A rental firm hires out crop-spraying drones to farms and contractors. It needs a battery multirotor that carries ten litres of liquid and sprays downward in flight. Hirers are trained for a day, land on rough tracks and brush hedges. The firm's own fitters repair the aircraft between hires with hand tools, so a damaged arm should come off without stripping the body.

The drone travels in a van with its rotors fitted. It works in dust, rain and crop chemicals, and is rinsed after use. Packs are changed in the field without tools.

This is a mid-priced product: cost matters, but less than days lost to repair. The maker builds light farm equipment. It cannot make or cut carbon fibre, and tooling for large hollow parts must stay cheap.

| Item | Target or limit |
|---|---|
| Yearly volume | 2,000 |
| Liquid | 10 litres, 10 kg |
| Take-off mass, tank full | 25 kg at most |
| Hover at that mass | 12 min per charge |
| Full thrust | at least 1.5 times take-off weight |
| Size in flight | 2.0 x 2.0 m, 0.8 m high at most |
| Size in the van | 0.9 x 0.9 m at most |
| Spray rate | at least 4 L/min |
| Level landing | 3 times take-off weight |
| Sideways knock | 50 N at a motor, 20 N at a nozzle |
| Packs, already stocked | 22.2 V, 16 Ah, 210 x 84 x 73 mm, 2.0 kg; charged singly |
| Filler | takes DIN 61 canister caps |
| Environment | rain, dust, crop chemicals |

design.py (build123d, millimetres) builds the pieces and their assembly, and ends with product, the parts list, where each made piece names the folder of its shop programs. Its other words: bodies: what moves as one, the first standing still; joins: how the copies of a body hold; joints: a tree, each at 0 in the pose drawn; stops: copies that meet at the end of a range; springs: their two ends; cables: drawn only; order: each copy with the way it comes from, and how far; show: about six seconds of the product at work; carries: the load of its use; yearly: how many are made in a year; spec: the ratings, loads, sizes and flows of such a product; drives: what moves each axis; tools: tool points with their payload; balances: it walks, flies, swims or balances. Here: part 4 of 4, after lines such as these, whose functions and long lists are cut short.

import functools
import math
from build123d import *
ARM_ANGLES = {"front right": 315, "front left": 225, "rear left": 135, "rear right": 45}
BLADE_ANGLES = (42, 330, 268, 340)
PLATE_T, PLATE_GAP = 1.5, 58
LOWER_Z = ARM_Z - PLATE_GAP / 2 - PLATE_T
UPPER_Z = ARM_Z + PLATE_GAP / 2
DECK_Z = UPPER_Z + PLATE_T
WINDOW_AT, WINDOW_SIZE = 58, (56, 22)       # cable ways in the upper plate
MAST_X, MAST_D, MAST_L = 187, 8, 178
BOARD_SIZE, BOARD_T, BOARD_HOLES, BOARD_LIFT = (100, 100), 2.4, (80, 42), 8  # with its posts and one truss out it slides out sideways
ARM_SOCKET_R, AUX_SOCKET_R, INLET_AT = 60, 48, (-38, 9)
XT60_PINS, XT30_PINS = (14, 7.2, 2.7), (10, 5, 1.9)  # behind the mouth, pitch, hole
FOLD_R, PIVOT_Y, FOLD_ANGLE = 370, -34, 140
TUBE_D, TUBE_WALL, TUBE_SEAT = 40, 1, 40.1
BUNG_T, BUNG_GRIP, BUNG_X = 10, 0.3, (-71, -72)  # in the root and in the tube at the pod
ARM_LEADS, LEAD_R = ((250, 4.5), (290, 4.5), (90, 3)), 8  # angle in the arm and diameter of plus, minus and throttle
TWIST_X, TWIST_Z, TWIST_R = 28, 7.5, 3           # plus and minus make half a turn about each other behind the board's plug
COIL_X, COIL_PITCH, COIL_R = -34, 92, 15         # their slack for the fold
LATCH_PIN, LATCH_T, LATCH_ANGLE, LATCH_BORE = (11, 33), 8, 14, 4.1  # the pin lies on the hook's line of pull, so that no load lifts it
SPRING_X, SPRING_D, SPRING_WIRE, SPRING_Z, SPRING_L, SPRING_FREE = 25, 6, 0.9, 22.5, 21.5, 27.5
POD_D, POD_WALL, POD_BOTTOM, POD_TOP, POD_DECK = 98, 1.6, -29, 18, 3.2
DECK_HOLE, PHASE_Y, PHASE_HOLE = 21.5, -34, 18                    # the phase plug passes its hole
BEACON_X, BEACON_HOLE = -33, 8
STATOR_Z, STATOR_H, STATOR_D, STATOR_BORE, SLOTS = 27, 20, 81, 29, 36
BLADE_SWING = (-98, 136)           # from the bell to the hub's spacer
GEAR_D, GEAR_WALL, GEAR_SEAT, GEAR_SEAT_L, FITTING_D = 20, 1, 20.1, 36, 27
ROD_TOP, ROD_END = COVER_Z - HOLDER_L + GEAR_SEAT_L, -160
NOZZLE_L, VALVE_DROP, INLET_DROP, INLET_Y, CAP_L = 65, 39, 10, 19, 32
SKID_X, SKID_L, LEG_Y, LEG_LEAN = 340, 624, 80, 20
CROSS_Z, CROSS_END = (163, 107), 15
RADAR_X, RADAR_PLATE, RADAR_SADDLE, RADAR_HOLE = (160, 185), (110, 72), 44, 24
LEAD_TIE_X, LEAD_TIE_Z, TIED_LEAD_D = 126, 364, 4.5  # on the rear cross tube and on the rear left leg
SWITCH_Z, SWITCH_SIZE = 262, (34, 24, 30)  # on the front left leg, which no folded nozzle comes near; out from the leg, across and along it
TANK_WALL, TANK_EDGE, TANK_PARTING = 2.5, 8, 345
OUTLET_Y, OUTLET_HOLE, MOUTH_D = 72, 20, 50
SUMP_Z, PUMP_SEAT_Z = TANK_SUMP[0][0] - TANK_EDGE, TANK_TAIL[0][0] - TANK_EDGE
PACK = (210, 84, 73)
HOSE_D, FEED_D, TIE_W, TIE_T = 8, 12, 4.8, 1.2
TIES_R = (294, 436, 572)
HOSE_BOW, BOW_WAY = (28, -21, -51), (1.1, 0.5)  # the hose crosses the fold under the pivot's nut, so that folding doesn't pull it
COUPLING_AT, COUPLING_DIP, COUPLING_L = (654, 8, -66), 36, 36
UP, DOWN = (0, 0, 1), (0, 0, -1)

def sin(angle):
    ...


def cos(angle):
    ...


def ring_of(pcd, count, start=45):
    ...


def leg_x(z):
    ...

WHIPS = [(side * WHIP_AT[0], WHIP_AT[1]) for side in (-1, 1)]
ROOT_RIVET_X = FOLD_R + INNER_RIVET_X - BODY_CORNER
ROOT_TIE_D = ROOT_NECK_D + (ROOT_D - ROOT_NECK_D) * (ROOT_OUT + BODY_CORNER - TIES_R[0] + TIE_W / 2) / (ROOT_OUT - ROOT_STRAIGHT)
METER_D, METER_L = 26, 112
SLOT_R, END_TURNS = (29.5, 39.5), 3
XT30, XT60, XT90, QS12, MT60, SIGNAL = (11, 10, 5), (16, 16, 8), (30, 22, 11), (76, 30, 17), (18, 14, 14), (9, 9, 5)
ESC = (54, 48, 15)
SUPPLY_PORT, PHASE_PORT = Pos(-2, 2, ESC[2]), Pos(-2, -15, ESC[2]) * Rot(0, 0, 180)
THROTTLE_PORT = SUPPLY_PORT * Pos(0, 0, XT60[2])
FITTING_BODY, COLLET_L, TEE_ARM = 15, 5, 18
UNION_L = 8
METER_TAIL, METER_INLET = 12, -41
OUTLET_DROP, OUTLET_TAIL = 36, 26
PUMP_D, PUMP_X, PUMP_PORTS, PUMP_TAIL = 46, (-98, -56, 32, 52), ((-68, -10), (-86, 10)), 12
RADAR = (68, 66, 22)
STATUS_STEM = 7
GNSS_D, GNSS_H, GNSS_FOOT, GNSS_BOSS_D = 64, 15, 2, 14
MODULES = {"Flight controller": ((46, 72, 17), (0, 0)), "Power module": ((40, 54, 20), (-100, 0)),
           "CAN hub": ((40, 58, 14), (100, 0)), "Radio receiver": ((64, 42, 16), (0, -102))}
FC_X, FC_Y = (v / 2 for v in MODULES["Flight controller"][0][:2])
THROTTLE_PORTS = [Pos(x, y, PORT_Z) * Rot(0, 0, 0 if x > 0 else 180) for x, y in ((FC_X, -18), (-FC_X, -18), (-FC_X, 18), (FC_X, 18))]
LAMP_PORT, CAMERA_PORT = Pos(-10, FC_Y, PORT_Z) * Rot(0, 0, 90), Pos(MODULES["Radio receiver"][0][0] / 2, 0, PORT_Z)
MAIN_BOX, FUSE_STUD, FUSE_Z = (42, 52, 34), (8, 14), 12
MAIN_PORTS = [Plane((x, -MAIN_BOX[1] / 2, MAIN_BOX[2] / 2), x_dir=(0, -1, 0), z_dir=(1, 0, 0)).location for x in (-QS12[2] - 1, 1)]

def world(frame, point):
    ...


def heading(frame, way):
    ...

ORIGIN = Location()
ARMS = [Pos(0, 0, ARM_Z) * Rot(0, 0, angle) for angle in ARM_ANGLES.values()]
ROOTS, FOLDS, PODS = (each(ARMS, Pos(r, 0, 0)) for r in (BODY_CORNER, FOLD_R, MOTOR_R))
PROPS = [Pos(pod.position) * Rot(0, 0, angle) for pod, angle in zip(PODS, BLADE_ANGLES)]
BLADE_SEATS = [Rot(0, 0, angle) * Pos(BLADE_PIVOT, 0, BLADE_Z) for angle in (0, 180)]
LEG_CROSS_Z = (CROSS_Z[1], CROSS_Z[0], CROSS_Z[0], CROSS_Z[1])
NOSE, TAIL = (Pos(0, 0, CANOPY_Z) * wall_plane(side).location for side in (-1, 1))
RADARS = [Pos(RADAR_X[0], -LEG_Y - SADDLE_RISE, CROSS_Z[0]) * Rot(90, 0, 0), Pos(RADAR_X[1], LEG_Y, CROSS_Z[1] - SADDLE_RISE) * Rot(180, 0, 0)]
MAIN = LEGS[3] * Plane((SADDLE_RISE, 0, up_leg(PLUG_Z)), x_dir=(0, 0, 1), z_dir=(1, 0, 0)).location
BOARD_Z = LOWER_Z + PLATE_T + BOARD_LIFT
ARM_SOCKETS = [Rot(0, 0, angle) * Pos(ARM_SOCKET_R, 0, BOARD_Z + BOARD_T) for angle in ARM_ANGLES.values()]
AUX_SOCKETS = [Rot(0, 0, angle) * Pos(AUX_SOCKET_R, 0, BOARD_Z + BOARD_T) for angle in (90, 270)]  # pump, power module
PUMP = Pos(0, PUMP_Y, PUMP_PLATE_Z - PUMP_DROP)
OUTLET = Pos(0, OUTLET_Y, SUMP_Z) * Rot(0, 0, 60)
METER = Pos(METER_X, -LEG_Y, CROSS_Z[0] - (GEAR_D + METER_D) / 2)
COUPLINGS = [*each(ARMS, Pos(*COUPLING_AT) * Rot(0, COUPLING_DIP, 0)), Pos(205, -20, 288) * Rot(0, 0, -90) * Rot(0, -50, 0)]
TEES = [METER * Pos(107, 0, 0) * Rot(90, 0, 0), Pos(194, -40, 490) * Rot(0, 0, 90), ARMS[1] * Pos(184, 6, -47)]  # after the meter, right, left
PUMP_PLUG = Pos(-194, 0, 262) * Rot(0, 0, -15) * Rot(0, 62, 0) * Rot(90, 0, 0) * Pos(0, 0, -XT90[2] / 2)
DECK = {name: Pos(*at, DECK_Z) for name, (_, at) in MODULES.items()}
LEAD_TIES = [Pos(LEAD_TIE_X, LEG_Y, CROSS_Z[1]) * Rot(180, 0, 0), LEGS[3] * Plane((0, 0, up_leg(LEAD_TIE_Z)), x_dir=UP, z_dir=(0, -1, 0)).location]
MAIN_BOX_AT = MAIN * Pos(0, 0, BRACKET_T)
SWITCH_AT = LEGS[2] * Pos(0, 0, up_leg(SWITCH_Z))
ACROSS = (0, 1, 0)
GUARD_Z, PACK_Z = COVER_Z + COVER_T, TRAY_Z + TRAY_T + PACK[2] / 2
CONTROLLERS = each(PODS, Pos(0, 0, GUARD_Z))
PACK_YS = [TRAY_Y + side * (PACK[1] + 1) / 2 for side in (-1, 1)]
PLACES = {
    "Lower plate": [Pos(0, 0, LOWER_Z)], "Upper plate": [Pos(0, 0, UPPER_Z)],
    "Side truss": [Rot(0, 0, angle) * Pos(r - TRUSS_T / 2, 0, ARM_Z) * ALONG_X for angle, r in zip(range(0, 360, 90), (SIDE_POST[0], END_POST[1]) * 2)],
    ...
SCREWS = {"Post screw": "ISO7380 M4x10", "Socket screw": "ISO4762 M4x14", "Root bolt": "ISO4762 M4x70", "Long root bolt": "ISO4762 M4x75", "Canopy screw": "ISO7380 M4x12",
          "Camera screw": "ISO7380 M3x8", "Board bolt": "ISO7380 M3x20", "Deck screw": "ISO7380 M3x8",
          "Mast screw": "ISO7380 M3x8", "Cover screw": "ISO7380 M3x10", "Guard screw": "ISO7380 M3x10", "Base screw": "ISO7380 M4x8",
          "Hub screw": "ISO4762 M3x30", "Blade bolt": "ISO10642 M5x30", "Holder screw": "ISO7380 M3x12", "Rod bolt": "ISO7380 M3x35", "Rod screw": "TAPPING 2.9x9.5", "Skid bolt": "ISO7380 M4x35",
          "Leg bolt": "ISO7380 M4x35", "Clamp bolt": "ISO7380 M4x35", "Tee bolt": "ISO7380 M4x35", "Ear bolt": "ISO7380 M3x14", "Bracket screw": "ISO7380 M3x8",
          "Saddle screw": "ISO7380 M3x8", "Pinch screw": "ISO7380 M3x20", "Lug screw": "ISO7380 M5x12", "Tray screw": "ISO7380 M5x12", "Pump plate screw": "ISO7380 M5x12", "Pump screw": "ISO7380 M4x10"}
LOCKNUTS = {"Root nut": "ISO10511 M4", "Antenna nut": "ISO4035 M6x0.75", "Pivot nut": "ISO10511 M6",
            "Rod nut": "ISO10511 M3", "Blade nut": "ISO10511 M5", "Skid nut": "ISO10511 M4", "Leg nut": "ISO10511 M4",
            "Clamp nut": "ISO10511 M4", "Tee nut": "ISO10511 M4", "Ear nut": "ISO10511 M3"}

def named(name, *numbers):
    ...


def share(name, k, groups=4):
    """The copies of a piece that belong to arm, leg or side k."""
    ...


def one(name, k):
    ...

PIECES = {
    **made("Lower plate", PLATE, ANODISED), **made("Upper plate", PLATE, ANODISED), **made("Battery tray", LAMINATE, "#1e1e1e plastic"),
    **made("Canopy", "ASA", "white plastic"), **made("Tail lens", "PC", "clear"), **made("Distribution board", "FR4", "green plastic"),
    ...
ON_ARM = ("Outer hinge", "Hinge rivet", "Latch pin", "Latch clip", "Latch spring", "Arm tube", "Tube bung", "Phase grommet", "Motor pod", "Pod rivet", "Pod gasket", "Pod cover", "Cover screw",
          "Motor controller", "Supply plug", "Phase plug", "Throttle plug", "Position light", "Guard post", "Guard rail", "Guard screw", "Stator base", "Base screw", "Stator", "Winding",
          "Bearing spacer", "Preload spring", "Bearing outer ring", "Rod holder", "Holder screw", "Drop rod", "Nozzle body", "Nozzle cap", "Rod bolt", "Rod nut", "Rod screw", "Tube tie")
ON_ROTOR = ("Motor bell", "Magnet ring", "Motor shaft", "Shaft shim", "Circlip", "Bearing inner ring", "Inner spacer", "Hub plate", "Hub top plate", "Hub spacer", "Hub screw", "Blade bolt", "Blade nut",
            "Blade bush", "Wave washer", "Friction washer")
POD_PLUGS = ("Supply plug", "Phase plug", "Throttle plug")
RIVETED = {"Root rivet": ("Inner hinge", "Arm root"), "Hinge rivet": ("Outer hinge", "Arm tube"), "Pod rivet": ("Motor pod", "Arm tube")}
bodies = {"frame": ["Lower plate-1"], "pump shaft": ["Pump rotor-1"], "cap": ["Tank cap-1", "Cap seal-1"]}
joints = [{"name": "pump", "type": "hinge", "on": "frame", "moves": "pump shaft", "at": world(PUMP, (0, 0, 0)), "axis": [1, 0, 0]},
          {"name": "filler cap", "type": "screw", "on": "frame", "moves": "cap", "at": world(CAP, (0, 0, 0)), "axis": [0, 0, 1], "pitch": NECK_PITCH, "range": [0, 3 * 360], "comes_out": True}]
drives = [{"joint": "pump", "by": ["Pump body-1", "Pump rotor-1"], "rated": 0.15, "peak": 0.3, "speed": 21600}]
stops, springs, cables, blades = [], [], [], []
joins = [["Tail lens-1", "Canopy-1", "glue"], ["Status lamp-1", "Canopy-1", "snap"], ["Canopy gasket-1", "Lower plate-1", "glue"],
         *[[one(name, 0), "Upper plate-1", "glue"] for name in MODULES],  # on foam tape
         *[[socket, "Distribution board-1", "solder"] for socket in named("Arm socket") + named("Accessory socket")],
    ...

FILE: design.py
for k, name in enumerate(ARM_ANGLES):
    arm, rotor, latch, clockwise = f"{name} arm", f"{name} rotor", f"{name} latch", k % 2 == 0
    blades.append(share("Blade CW" if clockwise else "Blade CCW", k // 2, 2))
    bodies[arm] = [copy for piece in ON_ARM for copy in share(piece, k)] + [one("Hose coupling", k), *share("Coupling collet", k, 5)]
    bodies[rotor] = [copy for piece in ON_ROTOR for copy in share(piece, k)]
    bodies[latch] = [one("Latch", k)]
    hand = -1 if clockwise else 1
    across = (ARM_ANGLES[name] + 90 - BLADE_ANGLES[k]) % 360  # the hub stands across the arm, and both blades fold back along it
    stowed = {latch: LATCH_ANGLE, rotor: hand * across % 360, f"{name} blade 1": 90 * hand, f"{name} blade 2": -90 * hand}
    joints += [{"name": f"{name} fold", "type": "hinge", "on": "frame", "moves": arm, "at": world(FOLDS[k], (0, PIVOT_Y, 0)), "axis": [0, 0, -1], "range": [0, FOLD_ANGLE],
                "after": stowed, "holds_by": [one("Latch", k), one("Inner hinge", k)]},  # off the latch, the disc springs hold it with 3 N m of friction
               {"name": latch, "type": "hinge", "on": arm, "moves": latch, "at": world(FOLDS[k], (LATCH_PIN[0], 0, LATCH_PIN[1])), "axis": heading(FOLDS[k], ACROSS), "range": [0, LATCH_ANGLE]},
               {"name": rotor, "type": "hinge", "on": arm, "moves": rotor, "at": world(PODS[k], (0, 0, STATOR_Z)), "axis": [0, 0, hand]}]
    for n, (blade, seat) in enumerate(zip(blades[k], BLADE_SEATS)):
        bodies[f"{name} blade {n + 1}"] = [blade]
        joints.append({"name": f"{name} blade {n + 1}", "type": "hinge", "on": rotor, "moves": f"{name} blade {n + 1}", "at": list((PROPS[k] * seat).position), "axis": [0, 0, hand],
                       "range": list(BLADE_SWING), "holds_by": [share("Wave washer", k)[n], blade]})
    drives.append({"joint": rotor, "by": [one("Stator", k), one("Magnet ring", k)], "rated": 2.5, "peak": 5, "speed": 27000})
    stops += [{"joint": f"{name} fold", "at": 0, "between": [one("Outer hinge", k), one("Inner hinge", k)]},
              {"joint": f"{name} fold", "at": FOLD_ANGLE, "between": [one("Pod cover", k), one("Arm root", (k + 1) % 4)]}]
    stops += [{"joint": latch, "at": at, "between": [one("Latch", k), one(half, k)]} for at, half in ((0, "Inner hinge"), (LATCH_ANGLE, "Outer hinge"))]
    springs.append({"copy": one("Latch spring", k), "from": [arm, world(FOLDS[k], (SPRING_X, 0, SPRING_Z))], "to": [latch, world(FOLDS[k], (SPRING_X, 0, SPRING_Z + SPRING_L))]})
    joins += [[one("Stator", k), one("Stator base", k), "glue"], [one("Magnet ring", k), one("Motor bell", k), "glue"], [one("Motor shaft", k), one("Motor bell", k), "press"],
              [share("Bearing outer ring", k)[0], one("Stator base", k), "glue"], *[[ring, one("Motor shaft", k), "press"] for ring in share("Bearing inner ring", k)],
              [one("Circlip", k), one("Motor shaft", k), "snap"], [one("Latch clip", k), one("Latch pin", k), "snap"], [one("Position light", k), one("Pod cover", k), "snap"],
              *[[one(soft, k), one(seat, k), "press"] for soft, seat in (("Root seal", "Arm root"), ("Root bung", "Arm root"), ("Tube bung", "Arm tube"))],
              *[[one(plug, k), one("Motor controller", k), "press"] for plug in POD_PLUGS],
              *[[one(socket, k), one(inside, k), "glue"] for socket, inside in RIVETED.values()],
              *[[rivet, one(inside, k), "stake"] for kind, (_, inside) in RIVETED.items() for rivet in share(kind, k)],
              [one("Root tie", k), one("Arm root", k), "tie"], *[[band, one("Arm tube", k), "tie"] for band in share("Tube tie", k)]]


def cable(d, finish, *runs):
    """Each run is a body, a frame and points in it; a point's last three numbers, if it has six, are its direction."""
    marks = [(body, Vector(world(frame, p[:3])), Vector(heading(frame, p[3:])) if len(p) > 3 else None) for body, frame, *points in runs for p in points]
    route = []
    for n, (body, at, way) in enumerate(marks):
        before, after = at - marks[max(n - 1, 0)][1], marks[min(n + 1, len(marks) - 1)][1] - at
        way = way or sum((v.normalized() / v.length for v in (before, after) if v.length), Vector())
        route.append([body, list(at), list(way.normalized())])
    cables.append({"d": d, "finish": finish, "through": route})


# Supply: two 6S 16 Ah packs, each with a balance socket and its own 250 A QS12 plug, so that they are unplugged, slid out to the right and charged one by one.
# 44.4 V rail: four 12 AWG pairs with an XT60 plug at each end to the 80 A motor controllers (20 A in hover, 53 A at peak); one fused XT30 to the pump (2 A); one to the power module (1 A).
# The pump's controller takes its speed lead from the flight controller. The leads of each arm lie in two loose turns in its root, 70 mm of slack for the fold.
# In the pod every lead lies in a loop and ends in a keyed plug, which is reached with the cover held 90 mm down. The leads of camera and status lamp let the canopy rise 150 mm.
# Each motor: three phase leads on an MT60 plug from its controller, which takes its throttle lead from the flight controller and lights the position light. No brake, no encoder.
# 12 V 1.5 A from the power module: CAN hub with both radars, radio receiver with the camera and its lamps.
# 5 V 2 A from the power module: flight controller, and through it satellite receiver, flow meter, status lamp and motor switch.
# The flight controller reads the motor switch only while the motors stand still.
# Liquid: sump, pump and flow meter in 12 mm hose, then three tees and 8 mm hose to the four nozzles.
LEAD, RED, HOSE = "black rubber", "red rubber", "#d9dad6 plastic"
MODULE_Z, MAIN_LEAD_D = DECK_Z + 8, 8
HUB_X, RADIO_Y = 80, -81  # the inner faces of the power module, CAN hub and radio receiver
TEE_MOUTH, COUPLING_MOUTH = TEE_ARM + COLLET_L, COUPLING_L / 2 + COLLET_L
X, BACK = (1, 0, 0), (-1, 0, 0)
IN_TIE = (0, 0, -(GEAR_D + TIED_LEAD_D) / 2, *BACK)


def in_arm(x, angle, radius=LEAD_R):
    return (x, radius * cos(angle), radius * sin(angle))


def along_arm(k, arm, angle):
    """The runs of a lead from the bung in the root to the bung at the pod."""
    coil = [in_arm(COIL_X + COIL_PITCH * n / 4, angle + 90 * (n + 1), COIL_R) for n in range(7)]
    return [("frame", ROOTS[k], (*in_arm(BUNG_X[0], angle), *X), (*in_arm(BUNG_X[0] + BUNG_T, angle), *X), *coil, (*in_arm(ROOT_RIVET_X, angle), *X)),
            ("frame", FOLDS[k], (*in_arm(-8, angle), *X)), (arm, FOLDS[k], (*in_arm(8, angle), *X)), (arm, PODS[k], (*in_arm(BUNG_X[1] + BUNG_T, angle), *X))]


def plug_end(size, way, y=0.0, z=0.0):
    """Where a lead leaves (1) or enters (-1) the back of a plug."""
    return (size[0] / 2, y, size[2] / 2 + z, way, 0, 0)


def pod_loop(side, z):
    """From the tube round the controller to its supply and throttle sockets."""
    return [(-44, 6 + side, z), (-22, 29 + side, z + 1), (8, 35 + side, z + 1, *X), (24 + side, 20, z, 0, -1, 0)]


def down_leg(side, y, *heights):
    return [(side * leg_x(z), y, z) for z in heights]


for k, (name, angle) in enumerate(ARM_ANGLES.items()):
    arm, sx, sy = f"{name} arm", math.copysign(1, cos(angle)), math.copysign(1, sin(angle))
    for (phase, d), pole, colour in zip(ARM_LEADS, (1, -1), (RED, LEAD)):
        contact = pole * XT60_PINS[1] / 2  # XT60, at both ends: plus on pin 2 at the flat side, minus on pin 1 at the cut corners
        cable(d, colour, ("frame", ARM_SOCKETS[k], plug_end(XT60, 1, contact), (TWIST_X, 0, TWIST_Z + pole * TWIST_R)), *along_arm(k, arm, phase),
              (arm, PODS[k], *pod_loop(-pole * 2.4, -9)), (arm, CONTROLLERS[k] * SUPPLY_PORT, plug_end(XT60, -1, contact)))
    cable(ARM_LEADS[2][1], "#e6e6e6 rubber", ("frame", DECK["Flight controller"] * THROTTLE_PORTS[k], plug_end(SIGNAL, 1)),
          ("frame", ORIGIN, (sx * 44, sy * 18, MODULE_Z + 1), (sx * WINDOW_AT, sy * 19, UPPER_Z, *DOWN), (sx * 59, sy * 44, 550)),
          *along_arm(k, arm, ARM_LEADS[2][0]), (arm, PODS[k], *pod_loop(0, -4)), (arm, CONTROLLERS[k] * THROTTLE_PORT, plug_end(SIGNAL, -1)))
    for (u, v), colour in zip(ring_of(5.3, 3, 270), ("#d8b020 rubber", "#2848a0 rubber", RED)):
        loop = [((33 + u) * cos(a), (33 + u) * sin(a), z + v) for a, z in ((170, 3), (120, 6), (70, 6), (20, 5), (-30, -2))]
        cable(4.5, colour, (arm, CONTROLLERS[k] * PHASE_PORT, plug_end(MT60, 1, u, v)),
              (arm, PODS[k], *loop, (12, PHASE_Y + 2 - u, v - 3), (v, PHASE_Y - u, POD_TOP - POD_DECK - 2, *UP), (v, PHASE_Y - u, STATOR_Z - END_TURNS, *UP)))
    cable(1.5, LEAD, (arm, PODS[k], (BEACON_X, 0, GUARD_Z + 2, 0, 1, 0.5), (BEACON_X - 1, 10, GUARD_Z + 6), (-ESC[0] / 2, 17, GUARD_Z + 8, *X)))
    start = [("frame", TEES[1], (-TEE_MOUTH, 0, 0, *BACK)), ("frame", TEES[2], (TEE_MOUTH, 0, 0, *X)), ("frame", TEES[2], (-TEE_MOUTH, 0, 0, *BACK)), ("frame", TEES[1], (TEE_MOUTH, 0, 0, *X))][k]
    under_body = [[(195, -110, 493), (186, -165, 503)], [], [(-88, -70, 491), (-86, 20, 490), (-100, 95, 492), (-150, 150, 499)], [(197, 50, 492), (192, 120, 496), (186, 168, 504)]][k]
    hang = -(TUBE_D + HOSE_D) / 2 - 0.3
    cable(HOSE_D, HOSE, start, ("frame", ORIGIN, *under_body), ("frame", ARMS[k], (TIES_R[0], 0, hang - (ROOT_TIE_D - TUBE_D) / 2, *X), (FOLD_R - HOSE_BOW[0], *HOSE_BOW[1:], 1, -BOW_WAY[0], -BOW_WAY[1])),
          (arm, ARMS[k], (FOLD_R + HOSE_BOW[0], *HOSE_BOW[1:], 1, *BOW_WAY), *((r, 0, hang, *X) for r in TIES_R[1:])), (arm, COUPLINGS[k], (-COUPLING_MOUTH, 0, 0, *X), (COUPLING_MOUTH, 0, 0, *X)),
          (arm, PODS[k], (-10, INLET_Y + 2, -112), (0, INLET_Y, ROD_END + 8, *DOWN), (0, INLET_Y, ROD_END - 4, *DOWN)))

for side, colour in ((1, RED), (-1, LEAD)):
    cable(MAIN_LEAD_D, colour, ("frame", MAIN_BOX_AT, (side * 16, MAIN_BOX[1] / 2, FUSE_Z, *ACROSS)),
          ("frame", ORIGIN, (-184 + side * 2, 142, 434 + side * 24, *X), (-148, 108, 452 + side * 9), (-132 + side * 3, 46, 469 + side * 4), (-124, side * 4, LOWER_Z - 2, *UP),
          (-112, side * 5, 539), (-78, side * 8, 554, *X), (-50, side * 9, 547), (INLET_AT[0], side * INLET_AT[1], BOARD_Z + BOARD_T, *DOWN)))
    for port, y, dy, dz, bow in zip(MAIN_PORTS, PACK_YS, (14, -20), (-9, 9), (-38, -22)):
        cable(MAIN_LEAD_D, colour, ("frame", ORIGIN, (-PACK[0] / 2, y + dy + side * 5, PACK_Z + dz, *BACK), (-184, bow + side * 5, PACK_Z + dz, *BACK)),
              ("frame", MAIN_BOX_AT * port, plug_end(QS12, -1, side * 6)))
cable(4.5, LEAD, ("frame", AUX_SOCKETS[0], (XT30[0] / 2, 0, XT30[2] / 2, *X)), ("frame", ORIGIN, (-1, 100, 528), (-3, 123, LOWER_Z, *DOWN), (-30, 118, 478), (-125, 86, 436), (-190, 66, 404)),
      ("frame", LEAD_TIES[1], IN_TIE), ("frame", ORIGIN, (-220, 48, 332), (-210, 12, 305)), ("frame", PUMP_PLUG, (-XT90[0] / 2, 0, XT90[2] / 2, *X)))
cable(4.5, LEAD, ("frame", PUMP_PLUG, (XT90[0] / 2, 0, XT90[2] / 2, *X)), ("frame", ORIGIN, (-160, 18, 229), (-112, 93, 232), (-59, 104, 229)), ("frame", PUMP, (-40, -PUMP_D / 2, 0, *ACROSS)))
cable(2.5, LEAD, ("frame", ORIGIN, (12, FC_Y, MODULE_Z + 2, *ACROSS), (12, WINDOW_AT, UPPER_Z, *DOWN), (7, 100, 545), (3, 127, LOWER_Z, *DOWN), (-24, 134, 462), (-76, 140, 390), (-84, 165, 300), (-66, 200, 244)),
      ("frame", PUMP, (-40, PUMP_D / 2, 0, 0, -1, 0)))
cable(4, LEAD, ("frame", AUX_SOCKETS[1], (XT30[0] / 2, 0, XT30[2] / 2, *X)), ("frame", ORIGIN, (-14, -82, 530), (-36, -66, 552), (-52, -14, 556), (-WINDOW_AT, -2, DECK_Z, -0.2, 0.1, 1), (-HUB_X, 0, MODULE_Z + 5, *BACK)))
for side, end in ((-1, [("frame", ORIGIN, (258, -58, 140), (228, -78, 108), (190, -102, 108), (RADAR_X[0] + 14, -103, CROSS_Z[0] - RADAR[1] / 2, *UP))]),
                  (1, [("frame", ORIGIN, (272, 60, 152), (232, 78, 126), (146, LEG_Y, 125, *BACK)), ("frame", LEAD_TIES[0], IN_TIE),
                       ("frame", ORIGIN, (108, 70, 114), (106, 64, 92), (124, 74, 78), (RADAR_X[1] - RADAR[0] / 2, LEG_Y, 82, *X))])):
    cable(3.5, LEAD, ("frame", ORIGIN, (HUB_X, side * 9, MODULE_Z, *BACK), (WINDOW_AT + 2, side * 8, UPPER_Z - 2, *DOWN), (85, side * 5, 542), (122, side * 4, LOWER_Z + 4, *DOWN), (130, side * 30, 488),
                      (146, side * 68, 474), (174, side * 75, 425), (203, side * 60, 380), *down_leg(1, side * 55, 340, 220)), *end)  # clear of the packs' way out
cable(3, LEAD, ("frame", ORIGIN, (MAST_X + GNSS_D / 2 - 8, -10, 691, *DOWN), (205, -12, 620), (208, -8, 530), (203, -2, 501), (160, 0, 493), (130, 0, LOWER_Z + 4, *UP), (104, 0, 544),
                (68, 0, 553), (WINDOW_AT - 3, 0, UPPER_Z, *UP), (40, 0, MODULE_Z + 1), (FC_X, 0, MODULE_Z, *BACK)))
cable(3, LEAD, ("frame", ORIGIN, (-FC_X, 9, MODULE_Z, *BACK), (-42, 9, MODULE_Z + 1), (-WINDOW_AT, 9, UPPER_Z, *DOWN), (-90, 4, 556), (-124, 0, 536), (-131, 0, LOWER_Z + 4, *DOWN), (-142, -22, 486), (-164, -58, 464), (-190, -65, 420),
                *down_leg(-1, -55, 340, 230), (-235, -45, 175), (-195, -48, 155)), ("frame", METER, (-20, METER_D / 2 + 3, 2, 0, -1, 0)))
cable(2.5, LEAD, ("frame", ORIGIN, (-FC_X, 3, MODULE_Z, *BACK), (-42, 3, MODULE_Z + 1), (-WINDOW_AT, 3.5, UPPER_Z, *DOWN), (-90, -2, 560), (-126, 3, 541), (-130, 3.8, LOWER_Z + 1, *DOWN), (-142, -16, 486), (-166, -51, 464),
                  (-195, -58, 420), (-230, -50, 340), (-252, -47, 296)), ("frame", SWITCH_AT, (22, -SWITCH_SIZE[1] / 2, 0, *ACROSS)))
cable(4, LEAD, ("frame", NOSE, (0, 0, 0, *DOWN)), ("frame", ORIGIN, (0, -153, 562, *UP), (-14, -146, 579), (-44, -126, 586), (-44, -80, 596), (0, -58, 598), (50, -64, 592), (66, -88, 584)),
      ("frame", DECK["Radio receiver"] * CAMERA_PORT, plug_end(SIGNAL, -1)))
for x, y in WHIPS:
    cable(2, LEAD, ("frame", ORIGIN, (x, y, LOWER_Z + 9, *UP), (0.7 * x, -92, 546), (0.4 * x, -WINDOW_AT, UPPER_Z, *UP), (0.4 * x, RADIO_Y, MODULE_Z, 0, -1, 0)))
cable(3, LEAD, ("frame", TAIL, (0, 0, -STATUS_STEM, *DOWN)), ("frame", ORIGIN, (0, 151, 558, *UP), (2, 151, 573), (14, 143, 582), (46, 124, 586), (52, 84, 594), (18, 66, 598), (-34, 90, 596), (-24, 118, 590), (-2, 96, 586)),
      ("frame", DECK["Flight controller"] * LAMP_PORT, plug_end(SIGNAL, -1)))
for side in (-1, 1):
    cable(3, RED, ("frame", ORIGIN, (side * FC_X, -26, MODULE_Z + 2, side, 0, 0), (side * 52, -24, MODULE_Z + 8), (side * HUB_X, -18, MODULE_Z + 1, side, 0, 0)))
cable(3, RED, ("frame", ORIGIN, (-100, 27, MODULE_Z, *ACROSS), (-75, 62, MODULE_Z - 1), (0, 82, MODULE_Z - 2), (75, 62, MODULE_Z - 1), (100, 29, MODULE_Z, 0, -1, 0)))
cable(3, RED, ("frame", ORIGIN, (-100, -27, MODULE_Z, 0, -1, 0), (-70, -82, MODULE_Z + 1), (-32, -102, MODULE_Z, *X)))
cable(3, LEAD, ("frame", ORIGIN, (10, -FC_Y, MODULE_Z + 3, 0, -1, 0), (10, -58, MODULE_Z + 9), (10, RADIO_Y, MODULE_Z + 3, 0, -1, 0)))

PORTS = [(x, y, UNION_L - PUMP_D / 2 - 2 - PUMP_TAIL) for x, y in PUMP_PORTS]
cable(FEED_D, HOSE, ("frame", OUTLET, (0, OUTLET_TAIL - UNION_L, -OUTLET_DROP, *ACROSS)), ("frame", ORIGIN, (-49, 108, 158), (-56, 119, 162)), ("frame", PUMP, (*PORTS[0], *UP)))
cable(FEED_D, HOSE, ("frame", PUMP, (*PORTS[1], *DOWN)), ("frame", ORIGIN, (-120, 148, 146), (-180, 70, 138)), ("frame", METER, (METER_INLET, METER_D / 2 + METER_TAIL - UNION_L, 0, 0, -1, 0)))
cable(HOSE_D, HOSE, ("frame", METER, (METER_L / 2 + METER_TAIL - UNION_L, 0, 0, *X)), ("frame", TEES[0], (-TEE_MOUTH, 0, 0, *X), (TEE_MOUTH, 0, 0, *X)),
      ("frame", ORIGIN, (1, -55, 140), (2, 10, 140), (10, 84, 148), (18, 106, 188), (44, 108, 224), (96, 104, 254), (152, 80, 272), (197, 31, 256)), ("frame", COUPLINGS[4], (-COUPLING_MOUTH, 0, 0, *X), (COUPLING_MOUTH, 0, 0, *X)),
      ("frame", ORIGIN, (205, -44, 350), (200, -42, 410)), ("frame", TEES[1], (0, 0, -TEE_MOUTH, *UP), (0, 0, 0, *UP)))
cable(HOSE_D, HOSE, ("frame", TEES[0], (0, 0, 0, *DOWN), (0, 0, -TEE_MOUTH, *DOWN)),
      ("frame", ORIGIN, (-71, -18, 166), (-104, -8, 207), (-156, -7, 224), (-183, -24, 189), (-154, -41, 159), (-110, -52, 181), (-109, -72, 220), (-146, -98, 262), (-196, -110, 312), (-192, -116, 372), (-140, -128, 425)),
      ("frame", TEES[2], (0, 0, -TEE_MOUTH, *UP), (0, 0, 0, *UP)))


def fit(names, way=UP, travel=30):
    """Steps that bring copies in along a direction of their own; those that come the same way share a step."""
    ways = {}
    for copy in named(names) if isinstance(names, str) else names:
        piece, _, number = copy.rpartition("-")
        ways.setdefault(tuple(round(v, 4) + 0 for v in heading(PLACES[piece][int(number) - 1], way)), []).append(copy)
    return [{"put": group, "from": list(direction), "travel": travel} for direction, group in ways.items()]


def screw_in(*lists):
    return [step for names in lists for step in fit(names, UP, 12 if isinstance(names, str) and names in LOCKNUTS else fastener_travel(names))]


def fastener_travel(names):
    piece = names if isinstance(names, str) else names[0].rpartition("-")[0]
    return float(SCREWS[piece].split("x")[1]) + 2 if piece in SCREWS else 12


def first(*names):
    return [{"put": list(names)}]


def bring(names, way, travel):
    return [{"put": names, "from": list(way), "travel": travel}]


def aside(name, steps, way=None, travel=None, **how):
    return [{"group": name, "steps": steps}, {"put": [f"@{name}"], **({"from": list(way), "travel": travel} if way else how)}]


def through_access(copy, k, radial):
    """Down through the upper plate's slot, then along the arm to its place."""
    return [{"put": [copy], "path": [heading(ARMS[k], (radial, 0, 0)), [0, 0, PLATE_GAP + 10]]}]


def arm_steps(k):
    out = heading(ARMS[k], (1, 0, 0))
    upper, lower = zip(share("Bearing outer ring", k), share("Bearing inner ring", k))
    bell = first(one("Motor bell", k)) + fit(share("Magnet ring", k), DOWN) + fit(share("Motor shaft", k), UP, 50)
    motor = (first(one("Stator base", k)) + bring(list(upper), DOWN, 35) + fit([one("Bearing spacer", k), one("Inner spacer", k)], DOWN) + fit(share("Preload spring", k), DOWN, 12) + bring(list(lower), DOWN, 12)
             + bring([one("Stator", k), one("Winding", k)], UP, 30) + aside(f"bell {k + 1}", bell, UP, 45)  # pressed in against an anvil under the lower inner ring
             + fit(share("Shaft shim", k), DOWN, 8) + fit(share("Circlip", k), (-1, 0, 0), 20))
    cover = (first(one("Pod cover", k)) + fit(share("Motor controller", k)) + fit(share("Rod holder", k), DOWN) + screw_in(share("Holder screw", k)) + fit(share("Position light", k), DOWN, 10)
             + fit(share("Guard post", k)) + fit(share("Guard rail", k)) + screw_in(share("Guard screw", k)) + fit(share("Pod gasket", k), UP, 90) + [step for plug in POD_PLUGS for step in fit(share(plug, k), X, 10)])
    pod = first(one("Motor pod", k)) + fit(share("Phase grommet", k), UP, 8) + aside(f"motor {k + 1}", motor, UP, 20) + screw_in(share("Base screw", k))
    arm_tube = first(one("Arm tube", k)) + fit(share("Tube bung", k), UP, 22)  # with the arm's leads
    arm = (first(one("Outer hinge", k)) + aside(f"tube {k + 1}", arm_tube, out, 55) + screw_in(share("Hinge rivet", k)) + aside(f"pod {k + 1}", pod, out, 72) + screw_in(share("Pod rivet", k))
           + aside(f"cover {k + 1}", cover, DOWN, 90) + screw_in(share("Cover screw", k)))
    return (bring([one("Inner hinge", k)], out, 45) + screw_in(share("Root rivet", k)) + aside(f"arm {k + 1}", arm, out, 25) + fit(share("Pivot bolt", k), UP, 85)
            + [step for part in ("Pivot washer", "Pivot spring", "Spring washer", "Pivot nut") for step in fit(share(part, k), UP, 20)]
            + through_access(one("Root bung", k), k, -16) + through_access(one("Arm plug", k), k, 30)
            + fit(share("Latch spring", k), UP, 25) + fit(share("Latch", k), ACROSS, 25) + fit(share("Latch pin", k), UP, 20) + fit(share("Latch clip", k), (-1, 0, 0), 8)
            + fit(share("Drop rod", k), DOWN, 40) + screw_in(share("Rod bolt", k), share("Rod nut", k)) + bring([one("Nozzle body", k), one("Nozzle cap", k)], DOWN, 15) + fit(share("Rod screw", k), UP, 30))


def propeller_steps(k):
    hub = (first(one("Hub plate", k)) + screw_in(share("Blade bolt", k)) + fit(share("Blade bush", k)) + fit(share("Wave washer", k), DOWN) + fit(blades[k]) + fit(share("Friction washer", k))
           + fit(share("Hub spacer", k)) + fit(share("Hub top plate", k)) + screw_in(share("Blade nut", k)))
    return aside(f"propeller {k + 1}", hub, UP, 20) + screw_in(share("Hub screw", k))


def gear_steps(side):
    steps = first(one("Skid", side))
    for n, k in enumerate((2 * side, 2 * side + 1)):
        steps += (fit([one("Skid tee", k)], (1 - 2 * n, 0, 0), 270) + fit([one("Rear leg" if LEG_CROSS_Z[k] == CROSS_Z[1] else "Front leg", side)], UP, 40)
                  + screw_in(share("Skid bolt", k), share("Skid nut", k)) + fit([one("Foot sleeve", k)], UP, 185) + fit([one("Skid plug", k)], UP, 15)
                  + (fit("Motor switch", UP, 275) if k == 2 else []) + fit([one("Tank clamp", k)], UP, 215) + screw_in(share("Clamp bolt", k), share("Clamp nut", k))
                  + (fit(share("Saddle", 2, 3), DOWN, 130) if k == 3 else []) + fit([one("Leg socket " + "AB"[n], side)], UP, 45) + screw_in(share("Leg bolt", k), share("Leg nut", k)))
    return aside(f"gear {side + 1}", steps, DOWN, 30)


def bracket_steps(k, plate, unit, screws):
    frame = (*RADARS, MAIN)[k]
    return (aside(f"bracket {k + 1}", first(plate) + fit([unit]) + screw_in(screws), heading(frame, UP), 15)
            + screw_in(share("Saddle screw", k, 3), share("Pinch screw", k, 3)))


def cross_steps(k, name):
    return aside(name.lower(), first(one(name, 0)) + bring(share("Saddle", k, 3), X, 180), (0, -1, 0), 30)


board = first("Distribution board-1") + fit("Arm socket") + fit("Accessory socket")
pump = first("Pump plate-1") + bring(["Pump body-1", "Pump head-1", "Pump rotor-1"], DOWN, 20) + screw_in("Pump screw")
tank = (first("Tank-1") + fit(named("Tank insert") + named("Lug insert"), UP, 15) + fit("Filler neck", UP, 12) + fit("Vent valve", UP, 12)
        + bring(["Outlet nut-1", "Outlet elbow-1"], DOWN, 12) + aside("pump unit", pump, DOWN, 20) + screw_in("Pump plate screw")
        + fit("Battery tray") + screw_in("Tray screw") + fit("Strainer", UP, 55)
        + aside("filler cap", first("Tank cap-1") + fit("Cap seal", DOWN, 22), UP, 22))
canopy = (first("Canopy-1") + bring(["Camera-1", "Camera eye-1", *named("Camera lamp")], heading(NOSE, UP), 15) + screw_in("Camera screw") + fit("Status lamp", UP, 15) + fit("Tail lens", UP, 10))
order = [
    *first("Lower plate-1"), *fit("Grommet", UP, 8), *fit("Canopy gasket"), *fit("Board spacer"), *aside("board", board, UP, 30), *fit("Board post"), *screw_in("Board bolt"),
    *fit("Accessory plug", (1, 0, 0), 10), *bring(named("Side truss"), UP, 30), *screw_in(named("Post screw", 1, 2, 3, 4)),
    *[step for k in range(4) for step in aside(f"root {k + 1}", first(one("Arm root", k)) + [{"put": share("Root seal", k), "in_place": "opened"}], UP, 65)],  # the seal is stretched over the rest
    *fit("Radio antenna", DOWN, 12), *screw_in("Antenna nut"), *fit("Upper plate"), *screw_in(named("Post screw", 5, 6, 7, 8), "Deck screw", "Root bolt"),
    *gear_steps(0), *gear_steps(1), *screw_in("Long root bolt", "Socket screw", "Root nut"),
    *aside("tank", tank, path=[[0, 0, 1], [0, -560, 0]]), *screw_in("Lug screw"),
    *fit(named("Cross tee B", 1, 2) + named("Cross tee A", 3, 4), UP, 20), *cross_steps(0, "Front cross tube"), *cross_steps(1, "Rear cross tube"),
    *fit(named("Cross tee A", 1, 2) + named("Cross tee B", 3, 4), UP, 20), *screw_in("Tee bolt", "Tee nut", "Ear bolt", "Ear nut"),
    *bracket_steps(0, "Radar bracket-1", "Obstacle radar-1", named("Bracket screw", 1, 2, 3, 4)), *bracket_steps(1, "Radar bracket-2", "Height radar-1", named("Bracket screw", 5, 6, 7, 8)),
    *bracket_steps(2, "Plug bracket-1", "Main socket-1", named("Bracket screw", 9, 10)), *fit("Main fuse", UP, 16),
    *[step for k in range(4) for step in arm_steps(k)],
    *fit("Flow meter", DOWN, 20), {"put": named("Meter tie"), "in_place": "tied"},
    *[step for k in range(5) for step in bring([one("Hose coupling", k), *share("Coupling collet", k, 5)], heading(COUPLINGS[k], DOWN), 15)],
    *[step for k in range(3) for step in bring([one("Hose tee", k), *share("Tee collet", k, 3)], DOWN, 15)], *fit("Pump plug", UP, 12),
    {"put": named("Root tie") + named("Tube tie") + named("Lead tie"), "in_place": "tied"},
    *[step for name in MODULES for step in fit(name)], *fit("Signal plug", X, 9), *aside("hood", canopy, UP, 80), *screw_in("Canopy screw"),
    *fit("Mast foot"), *screw_in("Mast screw"), *fit("Mast"), *bring(["Receiver foot-1", "Satellite receiver-1"], UP, 18), *screw_in("Mast set screw"),
    *[step for k in range(4) for step in propeller_steps(k)],
    {"put": ["Battery pack-1"], "path": [[0, PACK[1] + 1, 0], [0, 0, 4], [340, 0, 0]]}, {"put": ["Battery pack-2"], "path": [[0, 0, 4], [340, 0, 0]]},
    {"put": named("Battery strap"), "in_place": "wound"}, *fit("Battery plug", X, 20),
]

ROTORS = [f"{name} rotor" for name in ARM_ANGLES]
FOLD_JOINTS = [joint for joint in joints if joint["name"].endswith("fold")]
FOLDED = {name: value for joint in FOLD_JOINTS for name, value in joint["after"].items()}

product = {
    "name": "Four-arm 10-litre spraying drone", "yearly": 2000, "pieces": PIECES, "bodies": bodies, "joins": joins, "joints": joints, "stops": stops,
    "springs": springs, "drives": drives, "cables": cables, "order": order, "balances": True,
    "tools": [{"on": "Tank-1", "at": [0, -27, 309], "payload_kg": 10}],
    "carries": [{"on": ["Tank-1"], "newtons": 100}],
    "show": [{"move": FOLDED, "seconds": 0.8},
             {"move": {joint["name"]: FOLD_ANGLE for joint in FOLD_JOINTS}, "seconds": 1.2}, {"move": {joint["name"]: 0 for joint in FOLD_JOINTS}, "seconds": 1.2},
             {"move": {name: 0 for name in FOLDED}, "seconds": 0.8}, {"light": True, "seconds": 0.2},
             {"move": {**{rotor: 1800 for rotor in ROTORS}, "pump": 1800}, "seconds": 3, "steady": True}],
    "spec": {"grams": 15000,  # 25 kg at take-off, less 10 kg of liquid
             "volts": 44.4, "watts": 3500, "run_hours": 0.2,
             "loads": [{"on": "Motor pod-1", "newtons": 143, "way": list(UP), "at": world(PODS[0], (0, 0, POD_TOP))}],  # one rotor's full thrust
             "flows": [{"of": "water", "bar": 0.02, "in": [0, OUTLET_Y, SUMP_Z + TANK_WALL], "out": world(OUTLET, (0, OUTLET_TAIL - UNION_L - 2, -OUTLET_DROP)), "bore": 6},
                       {"of": "water", "bar": 3, "in": world(PODS[0], (0, INLET_Y, ROD_END - 8)), "out": world(PODS[0], (0, 0, ROD_END - NOZZLE_L - CAP_L + 4)), "bore": 1.5}]},
}
